**Kick-off: throwable four-wheel reconnaissance robot with flippers**

Police and rescue teams need to see and hear inside a building before anyone enters. One person carries the robot in, throws it through a door or window and drives it by radio. We make police and rescue equipment and sell it through dealers, who must be able to repair the robot with hand tools and prove afterwards that it is still watertight. Plan for 300 a year. Our strength is small-batch precision metalwork. We can support dedicated tooling for only a handful of parts, and one fitter builds each robot.

Targets:
- Fits a carrying bag of 380 x 335 x 175 mm inside, flippers stowed.
- 5 kg ready to drive, without a module.
- Survives a 3 m fall onto concrete without a module, however it lands, and drives on if it ends upside down.
- At least 1.7 m/s on the flat. Climbs a 30 degree ramp with a 5 kg module, and a 150 mm step without one.
- The flippers can raise the robot with its module.
- Runs 3 hours at a mean draw of 30 W, and recharges within 2 hours without being opened.
- IP67, -10 to 45 °C.
- Sees ahead and behind in complete darkness, and transmits sound.

Existing modules must fit its back. They slide forward into two slots whose floors are level and whose flanks lean in at 60 degrees under 5 mm high lips (3 mm at the front slot's left):
- The front slot is 27.8 mm wide at its floor and grips over 28 mm.
- The rear slot is 40.6 mm wide and grips over 23 mm, starting 87 mm behind the start of the front grip.
- The front slot's centre lies 2.4 mm to the right of the rear one's.
- A spring catch drops behind a fixed head 3.5 mm ahead of the front grip and 14 mm right of the rear slot's centre.

Modules take 14.4 V nominal through a four-pole M12 plug.

## Design

**What the throw and the ramp ask**

I expect to land nearer 5.7 kg than 5, so I size for 5.7. A 3 m fall then brings 5.7 x 9.81 x 3 = 168 J. The robot can land flat, upside down, on two wheels or on its side, and something soft must touch first each time.

On the ramp with a module, 10.7 kg x 9.81 x sin 30° x 0.0775 m = 4.1 N m, or 2.03 N m per side.

**Wheels as the outermost thing**

Foam round a stiff robot would take the same blow, but it would need its crush depth on every face of a bag-sized machine. I let the wheels be the cushion. They are 155 mm over the studs and stand 182.5 mm apart, so they set length and height. The highest rigid point, the module dock, is at 133.5 mm, so it lies 21.5 mm inside the wheels when the robot is upside down.

The wheels are airless TPU of 60 Shore D with open cells. A flat landing should crush each by about 20 mm, which is a mean of 168 / (4 x 0.020) = 2.1 kN per wheel. A softer wheel would let the dock strike. On two wheels I estimate 27 mm and a 7 kN peak on each. Squarely nose down, the camera bezel is 32 mm inside the wheels and the pulley flanges 33.5 mm. Tilted 29 degrees toward the belly, a square lower edge of the bezel would be only 25 mm inside and would touch. I bevel it back, 3 mm deep over 6 mm, which leaves 28 mm.

On its side the robot lands on the flippers, which stand outside the wheels. They are ribbed TPU of 80 Shore A on a 2.5 mm plate of 7075. I estimate 13 mm of crush and 38 kN.

**A fixed nose under each tread**

When two wheels share the landing, the worst wheel load is 7 kN on the outer row of studs, 45.5 mm from the hull's side. A live axle borne inside the hull would have both bearings between the hull's face and the motor. At 15 mm apart they would see at least 7 x 45.5 / 15 = 21 kN.

Instead, a hollow 7075 nose is bolted to the hull and the wheel's hub turns on it. A needle bearing lies under the middle of the tread and a double-row ball bearing 23 mm further in. They take 9.9 and 2.9 kN, against static ratings of 15.2 and 5.4 kN. With 1 kN of sideways scrub as well, it is up to 12.1 and 5.1 kN, which leaves the ball bearing no real margin. The driven front axle inside carries torque only. At the rear the same outline leaves room for the flipper shaft. One pulley design, which is also the wheel hub, serves all four corners.

**Two motors for four wheels**

A motor per wheel would add two of 236 g to a robot that is already heavy. I drive the front wheels and take the rear ones along by a toothed belt on each side: 605 mm long, 5 mm pitch, on equal pulleys of 48 teeth at fixed centres.

A flat 60 mm motor with its 13:1 gearhead gives 1.8 N m at 360 rpm. Placed directly on the axle it fails twice: 1.8 N m is below the 2.03 needed, and its case would reach down to 47.5 mm, through a hull floor at 51.5 mm. A 17:25 spur pair fixes both. It gives 2.5 N m after losses at 245 rpm, and it lets the motor sit 7.5 mm above the axle. The deck rises in two humps to cover the motors.

The axle gear sits on a tolerance ring that slips at 5.5 N m, so a wheel spun up by a landing puts at most 5.5 x 17 / 25 = 3.7 N m on the gearhead. That is twice its rated torque, so I must ask its maker for the shock limit.

**One shaft for both flippers**

Separate flipper drives would need a second 274 g gearmotor, gear pair and clutch. One 14 mm shaft of 7075 through both rear noses turns the two arms together.

With the mass midway between the axles, raising the robot and its module asks 10.7 x 9.81 x 0.091 = 9.6 N m. I allow for 12.5 N m, which covers a centre of mass 28 mm further forward. The motor gives 7.1 N m, and 17:34 gears make that 13.5 N m. This suffices while the centre of mass is within 128 mm of the rear axle. The clutch slips at 18 N m. The angle sensor reads the shaft behind the clutch, so slipping loses no position. The arms turn endlessly, as no wire crosses a joint.

**A hull that takes the landing and stays dry**

A folded sheet box would need reinforcement at four flanges and a seal along its seams. I mill hull and deck from 7075. The sides are 9 mm thick round the axles and 4 mm beside the battery, less in the milled reliefs. Round the front flanges I estimate up to 460 MPa in the worst landing on two wheels, against a yield of 503, so 6061 would not do.

Ten keys on the deck grip the hull's sides with 0.03 mm of play. They take the sideways thrust before the twelve M2.5 screws can shift in their holes. O-rings seal the deck, the noses, the camera bezels and the lamp plates, and lip seals the turning shafts. The bought fittings in tail and deck are sealed types. Two ports in the humps serve the leak test and are then plugged by screws.

**Battery, eyes and leads**

Three hours at 30 W is 90 Wh. Eight 18650 cells, four in series and two in parallel, hold 14.4 V x 6.7 Ah = 96 Wh. Charging at 5 A takes 6.7 / 5 = 1.3 h plus the final taper, through a sealed socket in the tail.

The pack sits between rubber bumpers and foam pads, under a 3 mm tray that also carries the main board. Nose and tail each have a camera, infrared LEDs and a microphone; two white lamps face forward. The radio is screwed under the finned lid, which cools it. A printed PA12 guard keeps the leads out of the flipper gears.

**The module's seat**

The slots sit in two milled blocks on a 7.5 mm rail. This puts their floors at 128.5 mm, above the humps at 124 mm. The wide rear slot lets the narrower front foot pass through it.

**What 300 a year allows**

Structural metal is milled or turned, and flat plates are laser cut. Moulds go only to the wheel, the flipper and its tip, whose cells, ribs and grooves need them. The wheel's cells taper by 0.6 degrees from its middle plane, so two halves of a mould can pull their cores.

**Assembly and repair**

1. Tail fittings, cameras and lamps go into the hull.
2. Wheel motors drop in on their mounts, and the noses with their axles are screwed on from outside.
3. The flipper motor goes in. The bare shaft slides through the empty bores, and only then do the rear noses bring their seals over its ends.
4. Hubs, belts, wheels and flippers follow from outside.
5. Battery, tray and deck close the hull. The four leads to the deck have loops, so it can be held 70 mm up while they are plugged. The module dock goes on last, after the leak test.

A dealer changes wheels and belts with hex keys, without opening the hull. Bearings are pressed in, so for repair with hand tools they must be supplied in whole hubs, noses and flipper motor units. A new battery means lifting the deck and repeating the leak test.

**Check against the brief**

- Bag: met as modelled, 337.5 x 300 x 155 mm with the flippers forward. The larger hull that the changes below ask for is still to be checked.
- 5 kg: missed. Body 3.5, front wheels 0.9, rear wheels 0.7 and flippers 0.6 make about 5.7 kg. I see no cheap cure and ask the buyer: may it weigh this, plus the changes below?
- 3 m fall: missed on a single wheel, otherwise to be tested. When tilted onto the front wheels, the bezel's 28 mm exceed the 27 mm of crush by only 1 mm. Upside down, the dock's 21.5 mm exceed the estimated 20 mm by only 1.5 mm. A fall onto a single wheel, a flipper's tip or a corner, or the rest of a tilted one onto the front wheels, isn't covered by my sums and has still to be calculated. A single wheel may take all 168 J, twice its share on two, and has only 33.5 mm to crush before its pulley flange strikes. That asks about 2 x 27 / 33.5 = 1.61 times the force. At 460 x 1.61 = 740 MPa even the hull would yield, so the wheel must be stiffer, and its pulley, both its bearings, its nose with the screws and the hull round it stronger. A full-height landing on the back may leave the tray's middle ears slightly bent, and one on the side may do the same to a flipper plate, so the ears must be thicker and the plate's bend over its hub gentler.
- Driving upside down: met for clearance, 21.5 mm.
- Speed: met, 245 rpm x π x 0.155 m / 60 = 2.0 m/s.
- Ramp: torque met, 2.5 against 2.03 N m. Grip is to be tested, and the combined centre of mass must stay below 91 / tan 30° = 158 mm.
- 150 mm step: to be tested. The robot climbs tail first, with the flippers reaching back onto the step.
- Raising itself with a module: met on rated torque, 13.5 N m, as long as the module keeps the centre of mass within 128 mm of the rear axle. Added mass shortens that distance.
- 3 hours: missed at -10 °C, otherwise to be tested. A new pack's rated 96 Wh covers the 90 needed, but leaves only 7% for cold and ageing. Such cold takes more, so the pack must grow by what a cold discharge shows, and the hull with it, as the battery's bay is full. Both cost mass. The charging current must grow too, through a socket for more than the present 5 A, to keep the recharge within 2 hours.
- Recharge in 2 hours: to be tested because of the taper.
- IP67 and temperature: to be tested.
- Sight and sound: provided at both ends; range in darkness to be tested.
- Modules: slots, catch and plug match. Driving shocks with 5 kg aboard are to be tested.

There is no holding brake on wheels or flippers, so without power 10.7 kg can roll down the ramp or drop from raised flippers onto someone. All three motors need spring-applied brakes, for at least 1.5 x 2.03 = 3.05 N m per side and the clutch's 18 N m at the flippers. The hull must grow for them, as only 12 mm is free behind the flipper motor and leads fill the gap between the wheel motors. The belts have no tensioner either. Whether they can jump teeth at fixed centres, with tolerances and wear, must be worked out before release; if so, each needs an idler.

**Runaway, hard landings and a cold battery**

None of these changes is in the model that follows. All hold up its release, and the fall, the ramp, the raising and the fit in the bag must be recalculated with them.

design.py (build123d, millimetres) builds the pieces and their assembly, and ends with product, the parts list, where each made piece names the folder of its shop programs. Its other words: bodies: what moves as one, the first standing still; joins: how the copies of a body hold; joints: a tree, each at 0 in the pose drawn; couples: gears, screws, belts and cables; rolls: how it runs on the floor; cables: drawn only; order: each copy with the way it comes from, and how far; show: about six seconds of the product at work; along: threaded on before the wire is fixed; carries: the load of its use; yearly: how many are made in a year; spec: the ratings, loads, sizes and flows of such a product; drives: what moves each axis; tools: tool points with their payload. Part 1 of 4:

FILE: design.py
"""Throwable four-wheel reconnaissance robot with flippers. The nose points to -y, +x is the robot's left."""
from functools import cache
from math import acos, atan, cos, degrees, pi, radians, sin, sqrt, tan

from build123d import *


# ---------------------------------------------------------------- axes
WHEEL_D = 155
AXLE_Z = WHEEL_D / 2
BELT_LENGTH, BELT_PITCH, BELT_W, PULLEY_TEETH = 605, 5, 9, 48  # HTD 5M
WHEELBASE = (BELT_LENGTH - PULLEY_TEETH * BELT_PITCH) / 2
FRONT_Y, REAR_Y = -WHEELBASE / 2, WHEELBASE / 2
SIDES = (1, -1)  # left, right
MODULE, PINION_TEETH, AXLE_TEETH, CLUTCH_TEETH, GEAR_W, BACKLASH = 1, 17, 25, 34, 8, 0.1
MOTOR_SPAN, MOTOR_RISE = MODULE * (PINION_TEETH + AXLE_TEETH) / 2, 21  # from the front axle, and degrees above it
MOTOR_AT = (MOTOR_SPAN * cos(radians(MOTOR_RISE)), MOTOR_SPAN * sin(radians(MOTOR_RISE)))
MOTOR_Y, MOTOR_Z = FRONT_Y + MOTOR_AT[0], AXLE_Z + MOTOR_AT[1]
FLIP_SPAN = MODULE * (PINION_TEETH + CLUTCH_TEETH) / 2
FLIP_MOTOR_Y = REAR_Y - FLIP_SPAN

# ---------------------------------------------------------------- screws, seals and fits
PITCH = {2: 0.4, 2.5: 0.45, 3: 0.5, 4: 0.7, 5: 0.8, 6: 1}
CLEAR = {2: 2.4, 2.5: 2.9, 3: 3.4, 4: 4.5}
CSK = {3: 6.8, 4: 9.2, 5: 11.3}
CORD, GLAND_W, GLAND_DEPTH = 1.5, 2, 1.15  # O-ring cord and its groove
SCREW_RING, SCREW_CORD, SCREW_SEAT = 5, 1, (6.9, 0.75)  # O-ring round an M4 screw that passes the wall, and the seat that grips its rim
SLIP, PRESS = 0.04, 0.03  # off and on the shaft
FLAT_PLAY = 0.1  # off a milled square or hexagon in its broached hub; the end screw draws the two tight
LEAD, GLUE_GAP, HEAD_ROOM = 0.5, 0.2, 3.2  # lead-in chamfer, play of a glued window, counterbore for an M3 head
MOUNT_THREAD, END_THREAD = 9, 10  # depths of the threads in mounts and hubs, and in the shafts' ends
END_SCREW, END_WASHER = 5, (5.3, 15, 1.2)  # in the ends of axles and flipper shaft; DIN 9021
HEX = 8  # across the flats of the motors' output shafts and of the axles' ends
RING_W, RING_H, RING_END = 6, 0.75, 2.5  # a slip clutch's tolerance ring: width, height of its waves; the shaft's end beyond the gear

# ---------------------------------------------------------------- battery
CELL_D, CELL_ROWS, PACK_L, PACK_W, PACK_BOARD, RIBBON = 19.5, 4, 132.5, 80, 5, (20, 0.3)  # sleeved cells of 18.5 x 65.2; the protection board lies along the front
PAD_T, PAD_FITTED, BUMPER, PACK_PLAY = 3, 2, (36, 14, 3), 0.25
BAY_X, BAY_Y = (size / 2 + PACK_PLAY + BUMPER[2] for size in (PACK_L, PACK_W))
BUMPER_X, BUMPER_Y = 33, 18.5  # their middles on the bulkheads, and on the side walls

# ---------------------------------------------------------------- hull
SIDE_X, NOSE_Y, TAIL_Y, BELLY_Z, SEAM_Z, CORNER_R, BELLY_EDGE = 72, -130, 116, 49.5, 96, 3, 1
WALL, END_WALL, AXLE_WALL, AXLE_WALL_Y, FLOOR, POCKET_R = 4, 8, 9, 46, 2, 5.5  # the sides are thick from both ends to the battery
FLOOR_Z, INNER_X, THICK_X = BELLY_Z + FLOOR, SIDE_X - WALL, SIDE_X - AXLE_WALL
LEDGE_X, LEDGE_Y, PINION_NOTCH = 57, (BAY_Y, 52.5), (22, 3)  # notch: length, depth
LEDGE_Z = FLOOR_Z + CELL_D + 2 * PAD_FITTED
PACK_Z = (FLOOR_Z + LEDGE_Z) / 2
BULKHEAD_T, BULKHEAD_Z, PILLAR, BAY_RECESS = 2.5, 68, (8, 6), (91, 20, 10)  # round the battery; the recess in each side wall: length, height, radius
PLINTH_Z, PLINTHS, FOOT_THREAD = 56.9, [(33, 83), (-45, 79)], 4.8  # under the flipper motor's feet, and their free corners
RIM_X, SIDE_SCREW_Y = SIDE_X - 3.5, 49  # the line of the deck's screws, outside its O-ring
END_RIM, NOSE_SCREW_X = 2.9, 33.5  # the screws in the end walls, from their faces; the nose's pair stands clear of the bezel's screws and O-ring
DECK_SCREWS = [(s * x, y) for s in SIDES for x, y in ((NOSE_SCREW_X, NOSE_Y + END_RIM), (RIM_X, NOSE_Y + 3.5), (RIM_X, -SIDE_SCREW_Y), (RIM_X, SIDE_SCREW_Y), (RIM_X, TAIL_Y - 3.5), (25, TAIL_Y - END_RIM))]
PILLARS = [(0, s * (BAY_Y + PILLAR[1] / 2)) for s in SIDES]
TRAY_SCREWS = [(s * 59.5, t * 48.5) for s in SIDES for t in SIDES] + PILLARS
NOSE_Z, TAIL_Z, PORT_DEPTH = 74.5, 71.5, 4  # camera heights, and depth of the boards' pockets
PORT_W, PORT_H, PORT_R, LENS_HOLE = 52, 28, 9, 14.5
PORT_PLUG, PORT_PLUG_SIZE = (-18, 0), (8, 13)
PORT_SCREWS = [(-11.5, 9.5), (11.5, -9.5)]
CAMERA_FLANGE, CAMERA_BODY, CAMERA_PLAY = (18, 26, 1.5), (14, 14, 5), 0.4
CAMERA_SEAT = PORT_DEPTH + 0.8 * CORD + CAMERA_FLANGE[2]  # the eye board presses an O-ring on the camera's flange
LAMP_X, LAMP_PORT_D, LAMP_PLUG, LAMP_PLUG_SIZE, LAMP_BOARD_SCREWS = 54, 22, (0, -5.5), (8, 7), [(-7, 1), (7, 1)]
LAMP_THREAD = 5.7  # it runs out in the corner of the thick side
SWITCH_AT, CHARGER_AT, VENT_AT = (-47, 86), (-47, 60), (52, 86)  # x and z on the tail
TAIL_HOLES = [(SWITCH_AT, 12.2), (CHARGER_AT, 8.2), (VENT_AT, 6.2)]
SIDE_RELIEF, SIDE_RELIEF_Z, FACE_THREAD, STUB_THREAD, DECK_THREAD = (128, 16, 1.5), 83.5, 5.3, 6.6, 7.5
SIDE_POCKET, SIDE_POCKET_AT = (17, 19, 5), (54.5, 63)  # low in the thick sides, behind the pulleys: length, height, depth; y, z

# ---------------------------------------------------------------- deck
DECK_Z, DECK_RELIEF, DECK_EDGE, TAIL_BEVEL, DECK_SEAT = 100, 1.5, 1.2, (8, 2.5), 1.5
SKIN_Z, SKIN_MARGIN = DECK_Z - 2, 2  # the underside of the deck's skin, which stays thicker under the tail's recesses and bevel, and so far round them
DECK_X = SIDE_X - 0.4  # it drops between the flanges of carriers and stubs
# Beside each axle the deck grips the hull's side between two keys. They take a landing's thrust either way, before its screws use up their 0.2 of play.
KEY_W, KEY_H, KEY_R, KEY_PLAY, KEY_LEAD = 3, 2.5, 1, 0.03, 0.3
KEY_X, EAR_X, INNER_KEYS, OUTER_KEY = THICK_X - KEY_W, 74.7, [(-103, -79), (-65, -48), (48, 88)], (53, 68)  # y from, y to
HUMP_R, HUMP_X, HUMP_BEVEL, HUMP_STEP = 39, (12, 62), (18, 35), (7, 28)  # bevel: where it starts, radius at its end; step: x, radius
HUMP_GROOVES, GROOVE_R, GROOVE_DEPTH, STEP_FILLET = (24.5, 35, 45.5), 1.6, 1, 3.2
VAULT_R, VAULT_X, VAULT_FILLETS = HUMP_R - 2.5, (14.5, 48), (6, 3.2)  # over each wheel motor
HUMP_ROOMS = [*((41, 59.5, half, top) for half, top in ((33, 100), (31, 104), (28.5, 107.5), (25.5, 111), (22.5, 113.5), (19, 116))),
              *((9, 22, half, top) for half, top in ((18, 104), (12, 108)))]  # at the vault's ends, for the mount and the leads: x from, x to, half length, top
HUMP_SCREWS, HUMP_SEAT_Z, HUMP_ROOF_Z = [(s * 54, -80) for s in SIDES], 120, 116  # they plug the ports through which the hull is leak-tested and purged
LID = [(54, -28), (54, 42), (23, 70)]
LID_Z, LID_ROOM_Z, LID_WALL, FIN_ROOT_Z, FIN_GAP, FIN_GAPS, FIN_START_Y = 113, 105, 3, 106.5, 4, (26.5, 34, 41.5, 49), -24
LID_BEVEL = 2.5
SPINE_POCKETS = [(-8, 8, -18, 64), (-19.5, 19.5, -23, -9.5), (-16, 16, -0.5, 12.5), (-16, 16, 21.5, 53.5)]  # under the rail: x from, x to, y from, y to
TAIL_RECESS = (45, 83, 100, 0.8)  # x from, y from, y to, depth
SOCKET_AT, SOCKET_HOLE, POST_AT, POST_HOLE, POST_D, POST_H = (0, -105), 12.2, (34, -116.5), 6.2, 13, 15
RADIO_Y, RADIO_SIZE, RADIO_THREAD = 31, (46, 48, 9), 5
RADIO_CAN_W, RADIO_SOCKET, RADIO_SOCKET_Z = 32, (8, 3, 4), -5.5
RADIO_SOCKETS = {"board": (-RADIO_CAN_W / 2, 7, 90), "tail": (RADIO_CAN_W / 2, -5, 90), "nose": (-10, -RADIO_SIZE[1] / 2, 0), "antenna": (10, -RADIO_SIZE[1] / 2, 0)}  # x, y, turn
RADIO_SCREWS = [(s * 19.5, RADIO_Y + t * 20) for s in SIDES for t in SIDES]

# ---------------------------------------------------------------- payload dock
RAIL_W, RAIL_Y, RAIL_H = 45, (-44, 72), 7.5
RAIL_GROOVE = (1.5, 3, 1.5)  # along each side: height of its foot, width, depth
RAIL_RUNOUT_Y, RAIL_RUNOUT_R = -10, 10  # under the shoe's skirt each groove runs out behind the lip's screw
RAIL_SCREWS = [(s * 13, y) for s in SIDES for y in (-5, 17, 58)]
RAIL_WINDOW = (15, 30, 8)  # width, length, y
DOCK_SKIN, DOCK_POCKET_R = 2, 3.2  # over the pockets in the undersides of rail, shoe and heel, which are x from, x to, y from, y to
RAIL_POCKETS = [(4.5, 16, -35, -10), (9.5, 19, 0, 12), (-19, 19, 25, 39), (3.5, 19, 41, 53), (3.5, 19, 62.5, 69.5)]
SHOE_POCKETS, HEEL_POCKETS = [(-19.5, 19.5, -8.5, 23), (6.5, 15, -34, -10.5)], [(4.5, 18, 41, 69)]
DOCK_Z, BLOCK_H, LIP_H = LID_Z + RAIL_H, 8, 5
RAIL_SEAT, SHOE_SEAT, LIP_SEAT, HEEL_SEAT = 3.5, 3.5, 11, 3  # metal under the screws' heads
SHOE_W, SHOE_Y, SHOE_SKIRT, SHOE_CORNER = 52, (-46, 26), 5, 10
SHOE_HOLES, SHOE_LIP, SHOE_LIP_SCREWS, SHOE_KEY = [(0, -15), (0, -38)], (14, -38, -10), [(-20, -19), (20, -19)], (10, 18, 20, 3)  # lip: x, y from, y to; key: x from, x to, y to, height
HEEL_W, HEEL_Y, HEEL_HOLES, HEEL_LIP, DOVETAIL = 50, (37, 72), [(0, 43), (0, 55), (0, 67)], (18, 49), 60
UNDERCUT, KEY_UNDERCUT = ((height - land) / tan(radians(DOVETAIL)) for height, land in ((LIP_H, 1), (SHOE_KEY[3], 0.5)))
LIP_BOSS_D, LIP_BLOCK_Y, LIP_PAD = 11.5, -29, (9.5, 0.5)  # the left lip is a round boss and a block ahead of it; a spot face lies round each lip's screw
CATCH_NOTCH, CATCH_SCREW = (-7, 2.5), (-14, -41.5)  # x, depth; the head that a module's catch drops behind

# ---------------------------------------------------------------- camera bezel and lamp plate
BEZEL_W, BEZEL_H, BEZEL_T, BEZEL_CORNER, BEZEL_BEVEL, BEZEL_FLANK, BEZEL_SEAT = 70, 44, 7, 8, 4, 6, 3.5
BEZEL_SCREWS = [(s * 29.5, t * 14.5) for s in SIDES for t in SIDES]
LENS_D, LENS_GLASS, EYE_D, EYE_GLASS, LENS_SEAT, EYE_SEAT = 21, (25, 2), 8, (10, 6), 4.5, 5.5
EYES, MICROPHONE = [(-19, 7), (-19, -7), (19, 7)], (19, -7)
GRILLE, MEMBRANE_SEAT, MEMBRANE_T = (1, 1, 4), 4.5, 0.5  # the microphone's eye is blind: its depth, its pinholes and their circle
LENS_COLLAR, MICROPHONE_BOOT = (16, 25, 6), (5, 9.6, 7)  # foam rings, with room to bulge: bore, outside, free thickness
BROW = (13, 18, 12.5)  # half widths at the lens and at the edge, and where it starts
CHIN = (6, 3)  # bevel that keeps the lower edge off the ground in a landing tilted onto the front wheels: length, depth
PLATE_W, PLATE_H, PLATE_T, PLATE_R, PLATE_EDGE, PLATE_SEAT = 34, 39, 4, 4, 1, 1.5
PLATE_SCREWS = [(s * 11, t * 14) for s in SIDES for t in SIDES]
SCALLOP = (14.5, 6.5, 1.5)  # in each side between the screws: x and half length of its floor, depth
LAMP_UP, LAMP_SLOT, LAMP_FLARE, LAMP_PANE = 4.5, (11, 7), 2, (16, 12, 1.5)

# ---------------------------------------------------------------- wheel and pulley
# The wheel is of TPU of 60 Shore D, about 280 MPa at the speed of a landing: a softer one lets the dock strike the ground.
WHEEL_X, WHEEL_W, TREAD_D, TREAD_T, WHEEL_CELLS, WHEEL_DRAFT = 92.5, 30, 140, 3, 8, 0.6
BIG_CELL = [(29.5, 2.5), (36, 13.6), (44, 11), (46, 4)]  # half outlines: along the radius, across it
MID_CELL, GAP_CELL, HUB_CELL = [(48.4, 3.3), (70, 4.1)], [(40.8, 0), (45.4, 4), (70, 4)], [(26.6, 7), (36, 0)]
SIDE_CELL = [(48.1, 5.7), (70, 6.5), (67.1, 20.9), (46.3, 12.2)]
STUDS, STUD_ROW, STUD_BASE, STUD_TIP = 24, 10, (8.5, 8), (2.5, 4)
WHEEL_RECESS_D, WHEEL_SQUEEZE, REAR_WHEEL_TURN = 48, 0.3, 2.5 * 360 / PULLEY_TEETH  # the belt's runs are a whole number of teeth and a half
PULLEY_X, FLANGE_D, FLANGE_T, WEB_T, RIM_ID = 77, 88, 2, 3, 68
PULLEY_PD = PULLEY_TEETH * BELT_PITCH / pi
PULLEY_OD, TOOTH_R, TOOTH_TIP_R, TOOTH_DEPTH, BELT_X, BELT_BACK = PULLEY_PD - 1.14, 1.65, 0.48, 2.2, 80.5, 1.7  # groove HTD 5M
DRUM_D, DRUM_END_X, DRUM_BORE, DRUM_LIP, DRUM_RELIEF, DRUM_SEAT = 44, 117, 31.98, (29, 2), 34, 36.98  # the bores are 32 N7 and 37 N7
WHEEL_FLANGE = 2  # as clamped between the drum's end and the cap
WHEEL_STEP = DRUM_END_X + WHEEL_FLANGE + WHEEL_SQUEEZE - WHEEL_X - WHEEL_W / 2  # the cap's seat, from the wheel's middle
FLUTE_R, FLUTE_CIRCLE, WINDOW_CIRCLE, WINDOW_ARC = 4.5, 47, 56, 18
CAP_D, CAP_T, CAP_CIRCLE, CAP_SPIGOT, CAP_STOP, CAP_BOSS = 47, 2.5, 38, WHEEL_FLANGE + 1, 34, (13, 6)  # the spigot has a shoulder that stops on the drum
CAP_X, CAP_H = DRUM_END_X + WHEEL_FLANGE - CAP_SPIGOT, CAP_SPIGOT + CAP_T

# ---------------------------------------------------------------- the nose that each wheel runs on; z runs outward from the hull's side
# A needle bearing of 15.2 kN static lies under the tread's middle, and a double-row ball bearing of 5.4 kN lies 23 further in and locates the wheel.
# A landing of 7000 N on the outer row of studs puts 9.9 and 2.9 kN on them, and 12.1 and 5.1 kN with 1000 N of scrub.
HUB_BEARING, HUB_BEARING_Z, NEEDLE, NEEDLE_RACE = (25, 37, 10), 7.5, (25, 32, 16), (20, 25, 16.5)  # 3805 2RS; HK2516 2RS on an inner ring LR
RACE_Z = CAP_X - SIDE_X - NEEDLE_RACE[2]
NEEDLE_Z, SPACER_Z = RACE_Z + (NEEDLE_RACE[2] - NEEDLE[2]) / 2, HUB_BEARING_Z + HUB_BEARING[2]
SPACER_D, SPACER_LIP, SNAP_RING = 28, 1.2, (34.4, 37.8)  # between the inner rings; snap ring SB 37 behind the ball bearing: bore, groove
BUFFER_CORD, BUFFER_GAP, NOSE_SHOULDER = 2, 1.7, 29  # a blow from the side squeezes this O-ring by 0.5, and the pulley lands on the flange and spares the balls
NOSE_L, NOSE_FLANGE, NOSE_FLANGE_T, NOSE_CIRCLE, CLIP_T, CLIP_GROOVE = 46.5, 50, 4.5, 40, 1.2, 1.3
# Six M4 of class 10.9 hold each flange. Of their proof load of 5.8 kN a landing asks 2.4, 3.0 upside down, and 3.9 on the outer studs; they are tightened to 4.2.
THROUGH_ANGLES, BLIND_ANGLES, NOTCH_ANGLE = (145, 245, 295), (200, 340), 35  # at the front: into the motor mount, into the wall, and beside the pinion

# ---------------------------------------------------------------- front axle, which carries torque only
GEAR_X, AXLE_D, AXLE_RING_D, AXLE_COLLAR_D = 57.5, 10, 16, 18.5
AXLE_BEARING, AXLE_BEARING_Z, AXLE_SEAL, AXLE_SEAL_Z = (12, 24, 6), -5, (10, 14, 3), 33  # bearing 6901
CARRIER_SPIGOT, CARRIER_BORE, CARRIER_RELIEF, AXLE_HOLLOWS = (30, 6), 12, (18, 20), [(8, 15), (5, 46)]  # the hollows end short of the end screw's hole
MOTOR_D, MOTOR_L, MOTOR_PILOT, MOTOR_CIRCLE, MOTOR_SCREW_ANGLES = 60, 36, 22, 34, (30, 90, 150, 330)
MOUNT_X, MOUNT_T, MOUNT_R, MOUNT_ARC, MOUNT_PILOT = 51, 6, 25, (130, 335), 2.5
MOUNT_REACH, MOUNT_TOP, MOUNT_FOOT, MOUNT_RECESS = 19, 29.5, (-8, 12), (27.8, 3)  # behind the motor's axis; above the axle; from, to; room for the axle's gear and circlip
MOUNT_FLAT = 18  # from the axle to the flat between the ring's first two screws

# ---------------------------------------------------------------- rear axle and flipper drive
SHAFT_D = 14  # of 7075: it yields at 135 N m, and a flipper's plate bends before it passes on 60
SQUARE, SQUARE_R, SQUARE_D, SEAL_LEAD = 10, 1, 13, 20  # the shaft's ends pass the seals' lips of 13.75 untouched: flats, the hub's corners, across the shaft's corners; degrees of the cone behind them
STUB_SPIGOT = 26
BUSH, BUSH_PLAY, STUB_BORE, SHAFT_SEAL, SEAL_SEAT = (14, 16, 10), 0.07, 15, (14, 20, 3), 3.5
THRUST_WASHER, END_PLAY = (14.2, 26, 1), 0.3  # a blow on a flipper's root goes through the washer into the stub
ROOM_X = THICK_X - 2 * END_PLAY  # where the clutch and the collar end
CLUTCH_X, CLUTCH_GEAR_X, CLUTCH_TAIL, CLUTCH_RING_D, CLUTCH_D = 30, 39, 17, 25, 28
CLUTCH_CLIP = (24.3, 27.3)  # snap ring SW 25, which has no lugs and so turns clear of guard and pinion: groove, outside
PIN_X, PIN, PIN_HEAD, PIN_TIP, PIN_SEAT = 55, (4, 20), (6, 3), (3, 4), 10.5  # shoulder screw across hub and shaft; the seat is measured from the axis
FLIP_MOTOR_D, FLIP_MOTOR_L, FLIP_PILOT, FLIP_CIRCLE = 32, 78, 16, 26
BRACKET_X, BRACKET_T, BASE_W, BASE_T, CHEEK_R, CHEEK_NECK = 27, 8, 34, 4, 7.5, 11.6
CRADLE_PLAY, CRADLE_END, CRADLE_TOPS, GEAR_ROOM = 0.4, FLIP_SPAN + 4, (-6, -13), 18.6  # clutch and collar lie in line until the shaft picks them up
PINION_BUSH, PINION_BUSH_FLANGE = (8, 10, 8), (15, 1)  # carries the pinion's 1100 N beyond the gearbox's own bearing
CHEEK_Z = CLUTCH_GEAR_X + GEAR_W + 0.5 + PINION_BUSH_FLANGE[1] - BRACKET_X
BRACKET_L = CHEEK_Z + PINION_BUSH[2] - PINION_BUSH_FLANGE[1]
BRACKET_FEET = [(-13, 15), (13, 15), (-13, 25)]  # across, along the motor's axis
SADDLE_X, SADDLE_T, SADDLE_BORE, SADDLE_FOOT, SADDLE_FEET = -53, 8, FLIP_MOTOR_D + 0.1, (17, 8), [(-4.5, -4.5), (4.5, -4.5)]
COLLAR, MAGNET, MAGNET_RECESS, DOG = (22, 5), (16, 22, 5), (24, 1.2), (2, 1.5)  # dog: the point of the collar's screw, in a hole of the shaft
COLLAR_L = ROOM_X + SADDLE_X + SADDLE_T
SENSOR_R = 14.3  # the chip lies in the magnet's middle plane, in 143 mT radial and 48 mT tangential; the end play changes that by 2%
SENSOR_AT, SENSOR_SIZE, SENSOR_SCREWS = (FLIP_SPAN, -18.1), (21, 13), [(-7.5, 1), (7.5, 1)]

# ---------------------------------------------------------------- guard over the flipper's gears and shaft
GUARD_UP, GUARD_T, GUARD_PLAY, GUARD_PAD, GUARD_THREAD = 15, 1.2, 0.6, (6.5, 2), 4.8  # it lies on bracket and saddle, so far above the shaft; pad: width, thickness under a screw
GUARD_Z, GUARD_FRONT_Y, GUARD_SKIRT_Z, HOOD_R = AXLE_Z + GUARD_UP, 53.6, 62, SHAFT_D / 2 + 0.8
GUARD_SCREWS = [(BRACKET_X + BRACKET_T / 2, FLIP_MOTOR_Y), (SADDLE_X + SADDLE_T / 2, REAR_Y - 7)]
COMB_X, COMB_T, CLIP_Y, CLIP_Z, CLIP_D, CLIP_NECK = (-14, 6), 2, (85, 89, 93), 90, 2, 1.3  # two combs on the hood hold the charging leads and the switch's

# ---------------------------------------------------------------- flipper; x runs along the arm, z outward from its inner face
# The flippers stand outside the wheels, so they are the cushions of a landing on the side: ribs of TPU of 80 Shore A on a springy plate.
# From 3 m they crush by 13 mm, at 38 kN and 670 g: 25 kN go through hub and washer into the stub, which bears 41, and the plate lies down on the front wheel with 15.
FLIPPER_X, ROOT_R, ARM_L, ARM_END, TIP_L, TIP_R = 126.5, 31, 202, 16.5, 12, 9
CROWN = [(-34, 12.5), (-15, 18), (0, 21.5), (20, 23.5), (55, 22.5), (100, 19.5), (150, 16), (218, 11.5)]  # height of the ridge along the arm
CROWN_R, ARM_DRAFT, ARM_WALL, RIB, ARM_FLOOR_Z, SEAT_Z = 80, 0.8, 2.4, 1.8, 4.3, 6
RIBS = range(14, 175, 20)
BOSS_D, BOSS_BORE = 11, 6.5
BOSSES = [(x, s * y) for x, y in ((34, 22.5), (79, 18.5), (124, 15), (169, 12), (191, 9.5)) for s in SIDES]
ROOT_HOLE, ROOT_CIRCLE, ROOT_HOLES, ROOT_BORE, ROOT_RING = 22, 37, 12, 7, 24.5
SLEEVE, SLEEVE_FLANGE = (3.2, 4.5), (6.2, 0.5)  # take the screws' force past the soft TPU: bore, outside; diameter, thickness
SPINE_T, SPINE_INSET, SPINE_END, TONGUE = 2.5, 2, 209, (185, 14)  # backing plate; the tip's tongue: x from, half width
SPINE_WINDOW = (156, 184, 6, 5)  # where a landing bends it least: x from, x to, and the half widths there
BED_DRAFT, BED_PLAY = 5, 0.4  # the beds of plate and tongue open at the arm's end, where the mould's halves shut on their flanks; play at their mouths
TIP_GROOVES = [(207.5, 15.7, 62), (212.4, 10.9, 27), (214, 3.6, 0)]  # x, y, direction
ROOT_HUB_X, ROOT_NECK, ROOT_FLANGE = SIDE_X + NOSE_L + END_PLAY + THRUST_WASHER[2], 22, (45, 4)
ROOT_SOCKET, ROOT_HUB_L = 4.2, 10.7  # depth of the round seat ahead of the square; the end screw lies under the crushed cushion
ROOT_SADDLE_R, ROOT_SCREW_ANGLES = 180, (90, 120, 180, 240, 270)  # toward the tip the flange falls away, so that the plate bends over it and springs back

# ---------------------------------------------------------------- tray and boards
TRAY_T, TRAY_SIZE, TRAY_EAR, STANDOFF_H = 3, (125, PACK_W), (7, 3), 6  # on six screws it holds the pack's 1400 N when the robot lands on its back
TRAY_MIDDLE_EAR, TRAY_WINDOW, TRAY_WINDOW_X = 10, (30, 60, 8), 34  # the windows leave a beam between each pair of screws
BOARD_T, BOARD_Y, BOARD_SIZE, BOARD_NOTCH = 1.6, 12, (120, 68), 7  # the notch lets a driver reach the tray's screw
BOARD_SCREWS = [(x, -29.5) for x in (-55.5, 12.3, 55.5)] + [(x, 21.5) for x in (-55.5, 0, 55.5)]
BOARD_Z = LEDGE_Z + STANDOFF_H
PLUGS = {"left motor": (24.5, -34), "right motor": (-24.5, -34), "battery": (0, -34), "left halls": (38.7, -28.6), "right halls": (-38.7, -28.6), "left lamp": (48, -28.6), "right lamp": (-48, -28.6),
         "nose": (-54.5, -3), "payload": (54.5, 3), "angle": (-54.5, 10.5), "flipper motor": (-45, 28.5), "radio": (-31, 29), "tail": (-14, 29), "switch": (54.5, 13), "charger": (45, 29.5)}
SENSOR_PLUG = (0, -2.9)


# ================================================================ helpers
def polar(r, angle):
    return r * cos(radians(angle)), r * sin(radians(angle))


def ring_of(d, count, start=0):
    return [polar(d / 2, start + 360 * k / count) for k in range(count)]


def both_sides(half):
    """A whole outline from its half at x > 0."""
    return half + [(-p[0], *p[1:]) for p in reversed(half)]


def outline(corners):
    """A sketch through (x, y) or (x, y, radius) corners."""
    with BuildSketch() as sketch:
        with BuildLine():
            Polyline([c[:2] for c in corners], close=True)
        make_face()
        for x, y, r in (c for c in corners if len(c) == 3):
            fillet(sketch.vertices().sort_by_distance((x, y, 0))[0], r)
    face = sketch.sketch.face()
    return Sketch([face if face.normal_at().Z > 0 else -face])


def spun(points):
    """The half section through (diameter, z) points, to revolve about Z."""
    return Plane.XZ * outline([(d / 2, z) for d, z in points])


def level(z):
    return Plane.XY.offset(z)


def spread(planes, spots):
    return [plane.location * Pos(*spot) for plane in (planes if isinstance(planes, list) else [planes]) for spot in spots]


def tapped(planes, spots, d, depth):
    """Blind tapped holes into the part that is being built, drilled two pitches deeper than the thread."""
    core, end = d - PITCH[d], depth + 2 * PITCH[d]
    hole = revolve(spun([(0, 0), (d, 0), (d, -depth), (core, -depth), (core, -end), (0, -end)]), mode=Mode.PRIVATE)
    with Locations(spread(planes, spots)):
        add(hole, mode=Mode.SUBTRACT)


def bored(planes, spots, d, depth):
    """Plain holes or counterbores, down from the plane."""
    with Locations(spread(planes, spots)):
        Cylinder(d / 2, depth, align=DOWN, mode=Mode.SUBTRACT)


def sunk(planes, spots, d, mouth):
    """90 degree countersinks or lead-ins at the mouths of holes."""
    with Locations(spread(planes, spots)):
        Cone(d / 2, mouth / 2, (mouth - d) / 2, align=DOWN, mode=Mode.SUBTRACT)


def hexagon(across):
    with BuildSketch() as sketch:
        RegularPolygon(across / 2, 6, major_radius=False)
    return sketch.sketch


def paired_pockets(spans, r):
    """Rounded pockets through (x from, x to, y from, y to), and their mirror images."""
    with BuildSketch() as sketch:
        for x0, x1, y0, y1 in spans:
            with Locations(sorted({(s * (x0 + x1) / 2, (y0 + y1) / 2) for s in SIDES})):
                RectangleRounded(x1 - x0, y1 - y0, r)
    return sketch.sketch


UP = (Align.CENTER, Align.CENTER, Align.MIN)
DOWN = (Align.CENTER, Align.CENTER, Align.MAX)


def axle(side, y, x, z=AXLE_Z):
    """A plane across an axle, x from the robot's middle: its z points outward, its y up."""
    return Plane((side * x, y, z), x_dir=(0, side, 0), z_dir=(side, 0, 0))


def nose(x=0, out=0):
    return Plane((x, NOSE_Y - out, NOSE_Z), x_dir=(1, 0, 0), z_dir=(0, -1, 0))


def tail(x=0, z=TAIL_Z, out=0):
    return Plane((x, TAIL_Y + out, z), x_dir=(-1, 0, 0), z_dir=(0, 1, 0))


FEET = [(x + z, FLIP_MOTOR_Y + y) for x, spots in ((BRACKET_X, BRACKET_FEET), (SADDLE_X, SADDLE_FEET)) for y, z in spots]


# ================================================================ hull and deck
NOSE_CORNER = (THICK_X, NOSE_Y + END_WALL, POCKET_R)


def tail_wall():
    """From the thick side that carries a rear stub, round to the tail camera."""
    inner = TAIL_Y - WALL
    return [(THICK_X, inner, 7), (37, inner, POCKET_R), (33, TAIL_Y - END_WALL, 4)]


@cache
def hull_mouth():
    """The opening of the hull: it is notched for the wheel motors' pinions, and widens between the axles to let the battery pass."""
    (length, depth), flank = PINION_NOTCH, INNER_X - THICK_X
    start, end = MOTOR_Y - length / 2, MOTOR_Y + length / 2
    notch = [(THICK_X, start - depth, 4), (THICK_X + depth, start, POCKET_R), (THICK_X + depth, end, POCKET_R), (THICK_X, end + depth, 4)]
    waist = [(THICK_X, -AXLE_WALL_Y, 4), (INNER_X, flank - AXLE_WALL_Y, POCKET_R), (INNER_X, AXLE_WALL_Y - flank, POCKET_R), (THICK_X, AXLE_WALL_Y, 4)]
    return outline(both_sides([NOSE_CORNER, *notch, *waist, *tail_wall()]))


def ledge(t):
    """Where a ledge ahead of (-1) or behind (1) the battery runs out into the thick side."""
    return [(LEDGE_X, t * LEDGE_Y[1], 2), (THICK_X, t * (LEDGE_Y[1] + THICK_X - LEDGE_X), POCKET_R)]


def hull_well():
    """The hull's inside below the four ledges of the battery tray; it lies wholly within the mouth."""
    near = LEDGE_Y[0]
    return outline(both_sides([NOSE_CORNER, *ledge(-1)[::-1], (LEDGE_X, -near, 2), (INNER_X, -near, POCKET_R), (INNER_X, near, POCKET_R), (LEDGE_X, near, 2), *ledge(1), *tail_wall()]))


def bulkhead(t):
    """Half the back of the bulkhead ahead of (-1) or behind (1) the battery, from its pillar to a ledge."""
    half, back = PILLAR[0] / 2, BAY_Y + BULKHEAD_T
    return [(half, t * (BAY_Y + PILLAR[1]), 2), (half + PILLAR[1] - BULKHEAD_T, t * back, POCKET_R), (LEDGE_X, t * back, POCKET_R), *ledge(t)]


def hull_floors():
    """The floors of the motors' room, of the battery's bay, and of the tail between the plinths."""
    left, right = ([(s * x, y, r) for x, y, r in (*bulkhead(1)[:2], (abs(px), BAY_Y + BULKHEAD_T, POCKET_R), (abs(px), py, 2), (THICK_X, py, POCKET_R), *tail_wall())]
                   for s, (px, py) in zip(SIDES, PLINTHS))
    return [outline(both_sides([*bulkhead(-1), NOSE_CORNER])), outline(both_sides([(INNER_X, -BAY_Y, POCKET_R), (INNER_X, BAY_Y, POCKET_R)])), outline(left + right[::-1])]


def gland(sketch):
    """The O-ring groove that runs 1 outside an opening."""
    with BuildSketch() as groove:
        add(sketch)
        offset(amount=1 + GLAND_W)
        add(offset(sketch, amount=1, mode=Mode.PRIVATE), mode=Mode.SUBTRACT)
    return groove.sketch


def port():
    with BuildSketch() as sketch:
        RectangleRounded(PORT_W, PORT_H, PORT_R)
    return sketch.sketch


def lamp_port():
    with BuildSketch() as sketch:
        Circle(LAMP_PORT_D / 2)
    return sketch.sketch


def plug_way(at, size):
    with BuildSketch() as sketch:
        with Locations(at):
            RectangleRounded(*size, 2.5)
    return sketch.sketch


def camera_room(size, play=CAMERA_PLAY):
    with BuildSketch() as sketch:
        RectangleRounded(size[0] + play, size[1] + play, 3 + play / 2)
    return sketch.sketch


def plan():
    return outline(both_sides([(SIDE_X, NOSE_Y, CORNER_R), (SIDE_X, TAIL_Y, CORNER_R)]))


def carrier_holes(side):
    """In the hull's side: three for the screws that reach the motor mount; then the tapped one that opens beside the pinion, and two blind ones."""
    return [[(side * x, y) for x, y in (polar(NOSE_CIRCLE / 2, a) for a in angles)] for angles in (THROUGH_ANGLES, (NOTCH_ANGLE, *BLIND_ANGLES))]


FLANGE_HOLES = [spot for spots in carrier_holes(1) for spot in spots]


def make_hull():
    fronts, rears = [axle(s, FRONT_Y, SIDE_X) for s in SIDES], [axle(s, REAR_Y, SIDE_X) for s in SIDES]
    cameras, lights = [nose(), tail()], [nose(s * LAMP_X) for s in SIDES]
    with BuildPart() as hull:
        extrude(level(BELLY_Z) * plan(), SEAM_Z - BELLY_Z)
        chamfer(hull.edges().group_by(Axis.Z)[0], BELLY_EDGE)
        extrude(level(BULKHEAD_Z) * hull_well(), LEDGE_Z - BULKHEAD_Z, mode=Mode.SUBTRACT)
        with BuildSketch(level(BULKHEAD_Z)):
            with Locations(PILLARS):
                RectangleRounded(*PILLAR, 2.5)
        extrude(amount=LEDGE_Z - BULKHEAD_Z)
        extrude(level(PLINTH_Z) * outline(both_sides([*bulkhead(1), *tail_wall()])), LEDGE_Z - PLINTH_Z, mode=Mode.SUBTRACT)
        for floor in hull_floors():
            extrude(level(FLOOR_Z) * floor, BULKHEAD_Z - FLOOR_Z, mode=Mode.SUBTRACT)
        with BuildSketch(level(PACK_Z)):  # beds of the bumpers at the pack's ends, which also free its corners
            with GridLocations(2 * (BAY_X - BAY_RECESS[2]), 0, 2, 1):
                SlotOverall(BAY_RECESS[0], 2 * BAY_RECESS[2], rotation=90)
        extrude(amount=BAY_RECESS[1] / 2, both=True, mode=Mode.SUBTRACT)
        extrude(level(LEDGE_Z) * hull_mouth(), SEAM_Z - LEDGE_Z, mode=Mode.SUBTRACT)
        with BuildSketch(*[axle(s, 0, SIDE_X, SIDE_RELIEF_Z) for s in SIDES]):  # the sides are thinned between the axles
            RectangleRounded(*SIDE_RELIEF[:2], 6)
        extrude(amount=-SIDE_RELIEF[2], mode=Mode.SUBTRACT)
        with BuildSketch(*[axle(s, t * SIDE_POCKET_AT[0], SIDE_X, SIDE_POCKET_AT[1]) for s in SIDES for t in SIDES]):
            RectangleRounded(*SIDE_POCKET[:2], POCKET_R)
        extrude(amount=-SIDE_POCKET[2], mode=Mode.SUBTRACT)
        bored(fronts, [(0, 0)], CARRIER_SPIGOT[0], AXLE_WALL)
        sunk(fronts, [(0, 0)], CARRIER_SPIGOT[0], CARRIER_SPIGOT[0] + 2 * LEAD)
        bored(rears, [(0, 0)], STUB_SPIGOT, AXLE_WALL)
        sunk(rears, [(0, 0)], STUB_SPIGOT, STUB_SPIGOT + 2 * LEAD)
        with BuildSketch(*cameras):  # pockets for the boards
            add(port())
        with BuildSketch(*lights):
            add(lamp_port())
        extrude(amount=-PORT_DEPTH, mode=Mode.SUBTRACT)
        with BuildSketch(*cameras):
            add(camera_room(CAMERA_FLANGE))
        extrude(amount=-CAMERA_SEAT, mode=Mode.SUBTRACT)
        with BuildSketch(*cameras):  # ways for the cameras and plugs
            add(camera_room(CAMERA_BODY))
            add(plug_way(PORT_PLUG, PORT_PLUG_SIZE))
        with BuildSketch(*lights):
            add(plug_way(LAMP_PLUG, LAMP_PLUG_SIZE))
        extrude(amount=-END_WALL - 0.3, mode=Mode.SUBTRACT)
        with BuildSketch(level(SEAM_Z)):  # O-ring grooves
            add(gland(hull_mouth()))
        with BuildSketch(*cameras):
            add(gland(port()))
        with BuildSketch(*lights):
            add(gland(lamp_port()))
        extrude(amount=-GLAND_DEPTH, mode=Mode.SUBTRACT)
        for side, face in zip(SIDES, fronts):
            through, (notched, *blind) = carrier_holes(side)
            bored(face, through, CLEAR[4], AXLE_WALL)
            bored(face, [notched], 4, AXLE_WALL)
            tapped(face, blind, 4, STUB_THREAD)
        for at, d in TAIL_HOLES:
            bored(tail(*at), [(0, 0)], d, WALL)
        tapped(level(PLINTH_Z), FEET, 3, FOOT_THREAD)
        tapped(rears, FLANGE_HOLES, 4, STUB_THREAD)
        bored(cameras, PORT_SCREWS, 2, END_WALL)
        tapped([light.offset(-PORT_DEPTH) for light in lights], LAMP_BOARD_SCREWS, 2, LAMP_THREAD)
        tapped(cameras, BEZEL_SCREWS, 3, FACE_THREAD)
        tapped(lights, PLATE_SCREWS, 2.5, FACE_THREAD)
        tapped(level(LEDGE_Z), TRAY_SCREWS, 2.5, DECK_THREAD)
        tapped(level(SEAM_Z), DECK_SCREWS, 2.5, DECK_THREAD)
    return hull.part


def hump_section():
    """Half section of the left hump: x along its axis, y the radius."""
    with BuildSketch() as section:
        add(outline([(HUMP_STEP[0], 0), HUMP_STEP, (HUMP_X[0], HUMP_STEP[1], STEP_FILLET), (HUMP_X[0], HUMP_BEVEL[1]), (HUMP_BEVEL[0], HUMP_R), (HUMP_X[1], HUMP_R), (HUMP_X[1], 0)]))
        with Locations([(x, HUMP_R + GROOVE_R - GROOVE_DEPTH) for x in HUMP_GROOVES]):
            Circle(GROOVE_R, mode=Mode.SUBTRACT)
    return section.sketch


def vault_section():
    """Half section of the room in the left hump."""
    (x0, x1), (r0, r1) = VAULT_X, VAULT_FILLETS
    return outline([(x0, 0), (x0, VAULT_R, r0), (x1, VAULT_R, r1), (x1, 0)])


def deck_plan():
    """With an ear over each outer key."""
    x, (near, far) = EAR_X, OUTER_KEY
    rear = [(DECK_X, near - x + DECK_X, 3.2), (x, near, 2), (x, far, 2), (DECK_X, far + x - DECK_X, 3.2), (DECK_X, TAIL_Y, CORNER_R)]
    return outline(both_sides([(DECK_X, NOSE_Y, CORNER_R), *[(u, -y, r) for u, y, r in rear[-2::-1]], *rear]))


def relief_side():
    """From the nose to the rear keys: within the hull's mouth, and clear of the inner keys."""
    flank = INNER_X - KEY_X
    return [(KEY_X, *NOSE_CORNER[1:]), (KEY_X, -AXLE_WALL_Y, 4), (INNER_X, flank - AXLE_WALL_Y, POCKET_R), (INNER_X, AXLE_WALL_Y - flank, POCKET_R), (KEY_X, AXLE_WALL_Y, 4)]


def deck_relief():
    corner, *rest = tail_wall()
    return outline(both_sides([*relief_side(), (KEY_X, *corner[1:]), *rest]))


def deck_skin():
    x, y, end = (size - SKIN_MARGIN for size in (*TAIL_RECESS[:2], TAIL_Y - TAIL_BEVEL[0]))
    return outline(both_sides([*relief_side(), (KEY_X, y, POCKET_R), (x, y, POCKET_R), (x, end, POCKET_R)]))


def deck_keys():
    """The inner keys follow the hull's mouth; the outer ones hang from the ears."""
    mouth, (near, far) = hull_mouth(), OUTER_KEY
    with BuildSketch() as keys:
        add(offset(mouth, amount=-KEY_PLAY, mode=Mode.PRIVATE))
        add(paired_pockets([(KEY_X, SIDE_X, *span) for span in INNER_KEYS], KEY_R), mode=Mode.INTERSECT)
        add(paired_pockets([(SIDE_X + KEY_PLAY, EAR_X, *span) for span in ((-far, -near), (near, far))], KEY_R))
    return keys.sketch


def arched(section, foot):
    """A half section turned about each wheel motor's axis, above the level of its foot."""
    with BuildPart() as pair:
        revolve(Plane((0, MOTOR_Y, MOTOR_Z), x_dir=(1, 0, 0), z_dir=(0, 0, 1)) * section, Axis((0, MOTOR_Y, MOTOR_Z), (1, 0, 0)), 180)
        split(bisect_by=level(foot))
        mirror(about=Plane.YZ)
    return pair.part


def make_deck():
    humps, vaults = arched(hump_section(), DECK_Z - 1), arched(vault_section(), SEAM_Z)
    lid = outline(both_sides([(x, y, 4) for x, y in LID]))
    with BuildPart() as deck:
        extrude(level(SEAM_Z) * deck_plan(), DECK_Z - SEAM_Z)
        chamfer(deck.edges().group_by(Axis.Z)[-1], DECK_EDGE)
        extrude(Plane.YZ * outline([(TAIL_Y - TAIL_BEVEL[0], DECK_Z), (TAIL_Y, DECK_Z - TAIL_BEVEL[1]), (TAIL_Y, DECK_Z)]), SIDE_X, both=True, mode=Mode.SUBTRACT)
        add(humps)
        extrude(level(DECK_Z) * lid, LID_Z - DECK_Z)
        extrude(Plane.YZ * outline([(LID[0][1], LID_Z - LID_BEVEL), (LID[0][1] + LID_BEVEL, LID_Z), (LID[0][1], LID_Z)]), SIDE_X, both=True, mode=Mode.SUBTRACT)
        with BuildSketch(level(FIN_ROOT_Z)):  # gaps between the cooling fins
            with Locations([(s * x, FIN_START_Y + 50) for s in SIDES for x in FIN_GAPS]):
                SlotOverall(100, FIN_GAP, rotation=90)
            add(paired_pockets(SPINE_POCKETS, 4.5))
        extrude(amount=LID_Z - FIN_ROOT_Z, mode=Mode.SUBTRACT)
        x, y0, y1, depth = TAIL_RECESS
        for s in SIDES:
            extrude(level(DECK_Z - depth) * outline([(s * x, y0, 8), (s * (SIDE_X + 1), y0), (s * (SIDE_X + 1), y1), (s * x, y1, 8)]), depth, mode=Mode.SUBTRACT)
        extrude(level(SEAM_Z) * deck_relief(), DECK_RELIEF, mode=Mode.SUBTRACT)
        extrude(level(SEAM_Z) * deck_skin(), SKIN_Z - SEAM_Z, mode=Mode.SUBTRACT)
        extrude(level(SEAM_Z) * outline(both_sides([(LID[0][0] - LID_WALL, LID[0][1] + LID_WALL, 5), (LID[1][0] - LID_WALL, LID[1][1] - 1.5, 5), (LID[2][0] - 1, LID[2][1] - LID_WALL, 5)])),
                LID_ROOM_Z - SEAM_Z, mode=Mode.SUBTRACT)
        add(vaults, mode=Mode.SUBTRACT)
        for x0, x1, half, top in HUMP_ROOMS:
            with BuildSketch(level(SEAM_Z)):
                with Locations([(s * (x0 + x1) / 2, MOTOR_Y) for s in SIDES]):
                    RectangleRounded(x1 - x0, 2 * half, 3.2)
            extrude(amount=top - SEAM_Z, mode=Mode.SUBTRACT)
        with BuildSketch(level(SEAM_Z + DECK_SEAT)):  # the screws' seats open into the deck's edge
            for x, y in DECK_SCREWS:
                out = (x / abs(x) * (abs(x) == RIM_X), y / abs(y) * (abs(y) > SIDE_SCREW_Y))
                SlotCenterPoint((x + 2 * out[0], y + 2 * out[1]), (x, y), 5.4)
        extrude(amount=DECK_Z - SEAM_Z, mode=Mode.SUBTRACT)
        bored(level(DECK_Z), DECK_SCREWS, CLEAR[2.5], DECK_Z - SEAM_Z)
        bored(level(HUMP_SEAT_Z + 5), HUMP_SCREWS, 8, 5)
        bored(level(HUMP_SEAT_Z), HUMP_SCREWS, *SCREW_SEAT)
        bored(level(HUMP_SEAT_Z), HUMP_SCREWS, 4, HUMP_SEAT_Z - HUMP_ROOF_Z)
        bored(level(DECK_Z), [SOCKET_AT], SOCKET_HOLE, DECK_Z - SEAM_Z)
        bored(level(DECK_Z), [POST_AT], POST_HOLE, DECK_Z - SEAM_Z)
        tapped(level(LID_Z), RAIL_SCREWS, 3, FACE_THREAD)
        tapped(Plane((0, 0, LID_ROOM_Z), x_dir=(-1, 0, 0), z_dir=(0, 0, -1)), RADIO_SCREWS, 2.5, RADIO_THREAD)
        extrude(level(SEAM_Z) * deck_keys(), -KEY_H)
        chamfer(deck.edges().group_by(Axis.Z)[0], KEY_LEAD)
    return deck.part


# ================================================================ payload dock
def make_dock_rail():
    with BuildPart() as rail:
        extrude(outline(both_sides([(RAIL_W / 2 - 9, RAIL_Y[0]), (RAIL_W / 2, RAIL_Y[0] + 9), (RAIL_W / 2, RAIL_Y[1], 2)])), RAIL_H)
        chamfer(rail.edges().group_by(Axis.Z)[-1], 1)
        with BuildSketch():
            with Locations((0, RAIL_WINDOW[2])):
                RectangleRounded(*RAIL_WINDOW[:2], 4)
        extrude(amount=RAIL_H, mode=Mode.SUBTRACT)
        extrude(paired_pockets(RAIL_POCKETS, DOCK_POCKET_R), RAIL_H - DOCK_SKIN, mode=Mode.SUBTRACT)
        foot, wide, deep = RAIL_GROOVE
        with BuildSketch(level(foot)):
            with Locations([(s * (RAIL_W / 2 - deep + RAIL_RUNOUT_R), RAIL_Y[1]) for s in SIDES]):
                SlotCenterToCenter(2 * (RAIL_Y[1] - RAIL_RUNOUT_Y), 2 * RAIL_RUNOUT_R, rotation=90)
        extrude(amount=wide, mode=Mode.SUBTRACT)
        top = level(RAIL_H)
        bored(top, RAIL_SCREWS, CLEAR[3], RAIL_H)
        bored(top, RAIL_SCREWS, 6, RAIL_H - RAIL_SEAT)
        bored(top, SHOE_HOLES, 4, RAIL_H)
        bored(top, SHOE_LIP_SCREWS, 3, RAIL_H)
        bored(top, HEEL_HOLES, 2.5, RAIL_H)
    return rail.part

def make_dock_shoe():
    """The long front block of the dock, whose dovetail holds a module's front down; z = 0 is the top of the rail."""
    half, (y0, y1), top = SHOE_W / 2, SHOE_Y, BLOCK_H + LIP_H
    lip_x, lip_y0, lip_y1 = SHOE_LIP
    key_x0, key_x1, key_y, key_h = SHOE_KEY
    with BuildPart() as shoe:
        extrude(level(-SHOE_SKIRT) * outline(both_sides([(half - SHOE_CORNER, y0), (half, y0 + SHOE_CORNER), (half, y1 - 3), (half - 3, y1)])), top + SHOE_SKIRT)
        extrude(outline(both_sides([(RAIL_W / 2 - 8.9, RAIL_Y[0] - 0.2, 2), (RAIL_W / 2 + 0.2, RAIL_Y[0] + 8.9, 2), (RAIL_W / 2 + 0.2, y1 + 1)])), -SHOE_SKIRT, mode=Mode.SUBTRACT)
        with BuildSketch(level(BLOCK_H + key_h)):  # all but the two lips
            with Locations((0, (y0 + y1) / 2)):
                Rectangle(SHOE_W, y1 - y0)
            add(outline([(-lip_x, lip_y0, 2), (-half, lip_y0), (-half, lip_y1), (-lip_x, lip_y1, 2)]), mode=Mode.SUBTRACT)
            add(outline([(lip_x + 2, lip_y0, 3), (half, lip_y0), (half, LIP_BLOCK_Y, 3), (lip_x + 2, LIP_BLOCK_Y, 3)]), mode=Mode.SUBTRACT)
            with Locations(SHOE_LIP_SCREWS[1]):
                Circle(LIP_BOSS_D / 2, mode=Mode.SUBTRACT)
        extrude(amount=LIP_H - key_h, mode=Mode.SUBTRACT)
        with BuildSketch(level(BLOCK_H)):  # and the guide key along the left lip
            with Locations((0, (y0 + y1) / 2)):
                Rectangle(SHOE_W, y1 - y0)
            add(outline([(-lip_x, lip_y0, 2), (-half, lip_y0), (-half, lip_y1), (-lip_x, lip_y1, 2)]), mode=Mode.SUBTRACT)
            add(outline([(key_x0, y0 + 3, 1), (key_x1, y0 + 3), (half, y0 + 3), (half, lip_y1), (key_x1, lip_y1, 2), (key_x1, key_y, 2), (key_x0, key_y, 2)]), mode=Mode.SUBTRACT)
        extrude(amount=key_h, mode=Mode.SUBTRACT)
        dovetail = [(-lip_x, top - 1), (-lip_x - UNDERCUT, BLOCK_H), (key_x0 + KEY_UNDERCUT, BLOCK_H), (key_x0 + KEY_UNDERCUT - UNDERCUT, top - 1)]
        extrude(Plane.XZ * outline(dovetail), -y0, both=True, mode=Mode.SUBTRACT)
        extrude(paired_pockets(SHOE_POCKETS, DOCK_POCKET_R), BLOCK_H - DOCK_SKIN, mode=Mode.SUBTRACT)
        notch_x, notch_depth = CATCH_NOTCH  # for the module's catch
        extrude(level(BLOCK_H) * outline([(notch_x, y0), (notch_x, lip_y0, 2), (-half, lip_y0), (-half, y0)]), -notch_depth, mode=Mode.SUBTRACT)
        bored(level(BLOCK_H - notch_depth), [CATCH_SCREW], 2, BLOCK_H - notch_depth)
        bored(level(BLOCK_H), SHOE_HOLES, CLEAR[4], BLOCK_H)
        bored(level(BLOCK_H), SHOE_HOLES, 9, BLOCK_H - SHOE_SEAT)
        bored(level(top), SHOE_LIP_SCREWS, CLEAR[3], top)
        bored(level(top), SHOE_LIP_SCREWS, 7, top - LIP_SEAT)
        bored(level(top), SHOE_LIP_SCREWS, *LIP_PAD)
    return shoe.part


def make_dock_heel():
    """The short rear block of the dock, with a dovetail between its lips; z = 0 is the top of the rail."""
    half, (y0, y1), (lip_x, lip_y), top = HEEL_W / 2, HEEL_Y, HEEL_LIP, BLOCK_H + LIP_H
    with BuildPart() as heel:
        extrude(outline(both_sides([(half - 6, y0), (half, y0 + 17), (half, y1 - 5), (half - 3, y1)])), top)
        with Locations((0, y0, BLOCK_H)):
            Box(HEEL_W, lip_y - y0, LIP_H, align=(Align.CENTER, Align.MIN, Align.MIN), mode=Mode.SUBTRACT)
        extrude(Plane.XZ * outline(both_sides([(lip_x + UNDERCUT, BLOCK_H), (lip_x, top - 1), (lip_x, top)])), y1, both=True, mode=Mode.SUBTRACT)
        extrude(paired_pockets(HEEL_POCKETS, DOCK_POCKET_R), BLOCK_H - DOCK_SKIN, mode=Mode.SUBTRACT)
        bored(level(BLOCK_H), HEEL_HOLES, CLEAR[2.5], BLOCK_H)
        bored(level(BLOCK_H), HEEL_HOLES, 5, BLOCK_H - HEEL_SEAT)
    return heel.part


# ================================================================ camera bezel and lamps
PINHOLES = [MICROPHONE, *((MICROPHONE[0] + x, MICROPHONE[1] + y) for x, y in ring_of(GRILLE[2], 6))]


def make_bezel():
    w, h = BEZEL_W / 2, BEZEL_H / 2
    near, far, start = BROW
    with BuildPart() as brow:
        with BuildSketch(level(BEZEL_T - BEZEL_BEVEL)):
            add(outline(both_sides([(near, h), (far, 2 * h - start)])))
        with BuildSketch(level(BEZEL_T)):
            add(outline(both_sides([(near, start), (2 * far - near, 2 * h - start)])))
        loft(ruled=True)
        mirror(about=Plane.XZ)
    with BuildPart() as bezel:
        extrude(outline(both_sides([(w - BEZEL_CORNER, -h, 3), (w, -h + BEZEL_CORNER, 3), (w, h - BEZEL_CORNER, 3), (w - BEZEL_CORNER, h, 3)])), BEZEL_T)
        add(brow.part, mode=Mode.SUBTRACT)
        for s in SIDES:
            extrude(Plane.XZ * outline([(s * (w - BEZEL_FLANK), BEZEL_T), (s * w, BEZEL_T - BEZEL_BEVEL), (s * w, BEZEL_T)]), h, both=True, mode=Mode.SUBTRACT)
        extrude(Plane.YZ * outline([(CHIN[0] - h, BEZEL_T), (-h, BEZEL_T - CHIN[1]), (-h, BEZEL_T)]), w, both=True, mode=Mode.SUBTRACT)
        with BuildSketch(level(BEZEL_SEAT)):  # the screws' seats open into the corners
            for x, y in BEZEL_SCREWS:
                SlotCenterPoint((x + 3 * x / abs(x), y + 3 * y / abs(y)), (x, y), 8)
        extrude(amount=BEZEL_T, mode=Mode.SUBTRACT)
        face, eyes = level(BEZEL_T), EYES + [MICROPHONE]
        bored(face, BEZEL_SCREWS, CLEAR[3], BEZEL_T)
        bored(face, [(0, 0)], LENS_D, BEZEL_T)
        sunk(face, [(0, 0)], LENS_D, LENS_D + 3)
        bored(face, EYES, EYE_D, BEZEL_T)
        bored(face, [MICROPHONE], EYE_D, GRILLE[0])
        bored(face, PINHOLES, GRILLE[1], BEZEL_T)
        sunk(face, eyes, EYE_D, EYE_D + 1)
        bored(level(LENS_SEAT), [(0, 0)], LENS_GLASS[0] + GLUE_GAP, LENS_SEAT)
        bored(level(EYE_SEAT), EYES, EYE_GLASS[0] + GLUE_GAP, EYE_SEAT)
        bored(level(MEMBRANE_SEAT), [MICROPHONE], EYE_GLASS[0] + GLUE_GAP, MEMBRANE_SEAT)
    return bezel.part


def make_foam_ring(bore, outside, thick):
    with BuildPart() as ring:
        Cylinder(outside / 2, thick, align=UP)
        bored(level(thick), [(0, 0)], bore, thick)
    return ring.part


def make_lens_collar():
    """Keeps the infrared lamps' light from the lens; at its free size, board and window squeeze it."""
    return make_foam_ring(*LENS_COLLAR)


def make_microphone_boot():
    """Backs the membrane, and ducts the sound from it to the microphone; at its free size."""
    return make_foam_ring(*MICROPHONE_BOOT)


def scallop(side):
    """The floor of the recess in one side of a lamp plate; it runs out beyond the edge."""
    x, half, _ = SCALLOP
    return outline([(side * x, -half, 3), (side * (x + 8), -half - 8), (side * (x + 8), half + 8), (side * x, half, 3)])


def make_lamp_plate():
    with BuildPart() as plate:
        with BuildSketch():
            RectangleRounded(PLATE_W, PLATE_H, PLATE_R)
        extrude(amount=PLATE_T)
        chamfer(plate.edges().group_by(Axis.Z)[-1], PLATE_EDGE)
        with BuildSketch():
            with Locations((0, LAMP_UP)):
                SlotOverall(*LAMP_SLOT)
        extrude(amount=PLATE_T, mode=Mode.SUBTRACT)
        chamfer(plate.faces().sort_by(Axis.Z)[-1].inner_wires()[0].edges(), LAMP_FLARE)
        for s in SIDES:
            extrude(level(PLATE_T - SCALLOP[2]) * scallop(s), SCALLOP[2], taper=-45, mode=Mode.SUBTRACT)
        with BuildSketch():
            with Locations((0, LAMP_UP)):
                SlotOverall(LAMP_PANE[0] + 0.4, LAMP_PANE[1] + 0.4)
        extrude(amount=LAMP_PANE[2], mode=Mode.SUBTRACT)
        bored(level(PLATE_T), PLATE_SCREWS, CLEAR[2.5], PLATE_T)
        bored(level(PLATE_T), PLATE_SCREWS, 5.5, PLATE_T - PLATE_SEAT)
    return plate.part


def make_lamp_pane():
    with BuildPart() as pane:
        with BuildSketch():
            SlotOverall(*LAMP_PANE[:2])
        extrude(amount=LAMP_PANE[2])
    return pane.part


# ================================================================ wheels
def wheel_cells():
    """The openings of one eighth of the wheel."""
    whole = lambda half: half + [(u, -v) for u, v in reversed(half) if v]
    between = 180 / WHEEL_CELLS
    with BuildSketch() as cells:
        add(outline(whole(MID_CELL)))
        add(outline(whole(GAP_CELL)), rotation=between)
        add(outline(whole(HUB_CELL)), rotation=between)
        for s in SIDES:
            add(outline([(u, s * v) for u, v in SIDE_CELL]))
        Circle(TREAD_D / 2 - TREAD_T, mode=Mode.INTERSECT)
        fillet(cells.vertices(), 1)
        add(outline([(u, v, 3) for u, v in whole(BIG_CELL)]))
    return cells.sketch


def wheel_bore():
    """The bore with the lobes that lie in the flutes of the pulley's drum."""
    with BuildSketch() as bore:
        Circle(DRUM_D / 2 + 0.2)
        with PolarLocations(FLUTE_CIRCLE / 2, WHEEL_CELLS, 180 / WHEEL_CELLS):
            Circle(FLUTE_R - 0.2, mode=Mode.SUBTRACT)
    return bore.sketch
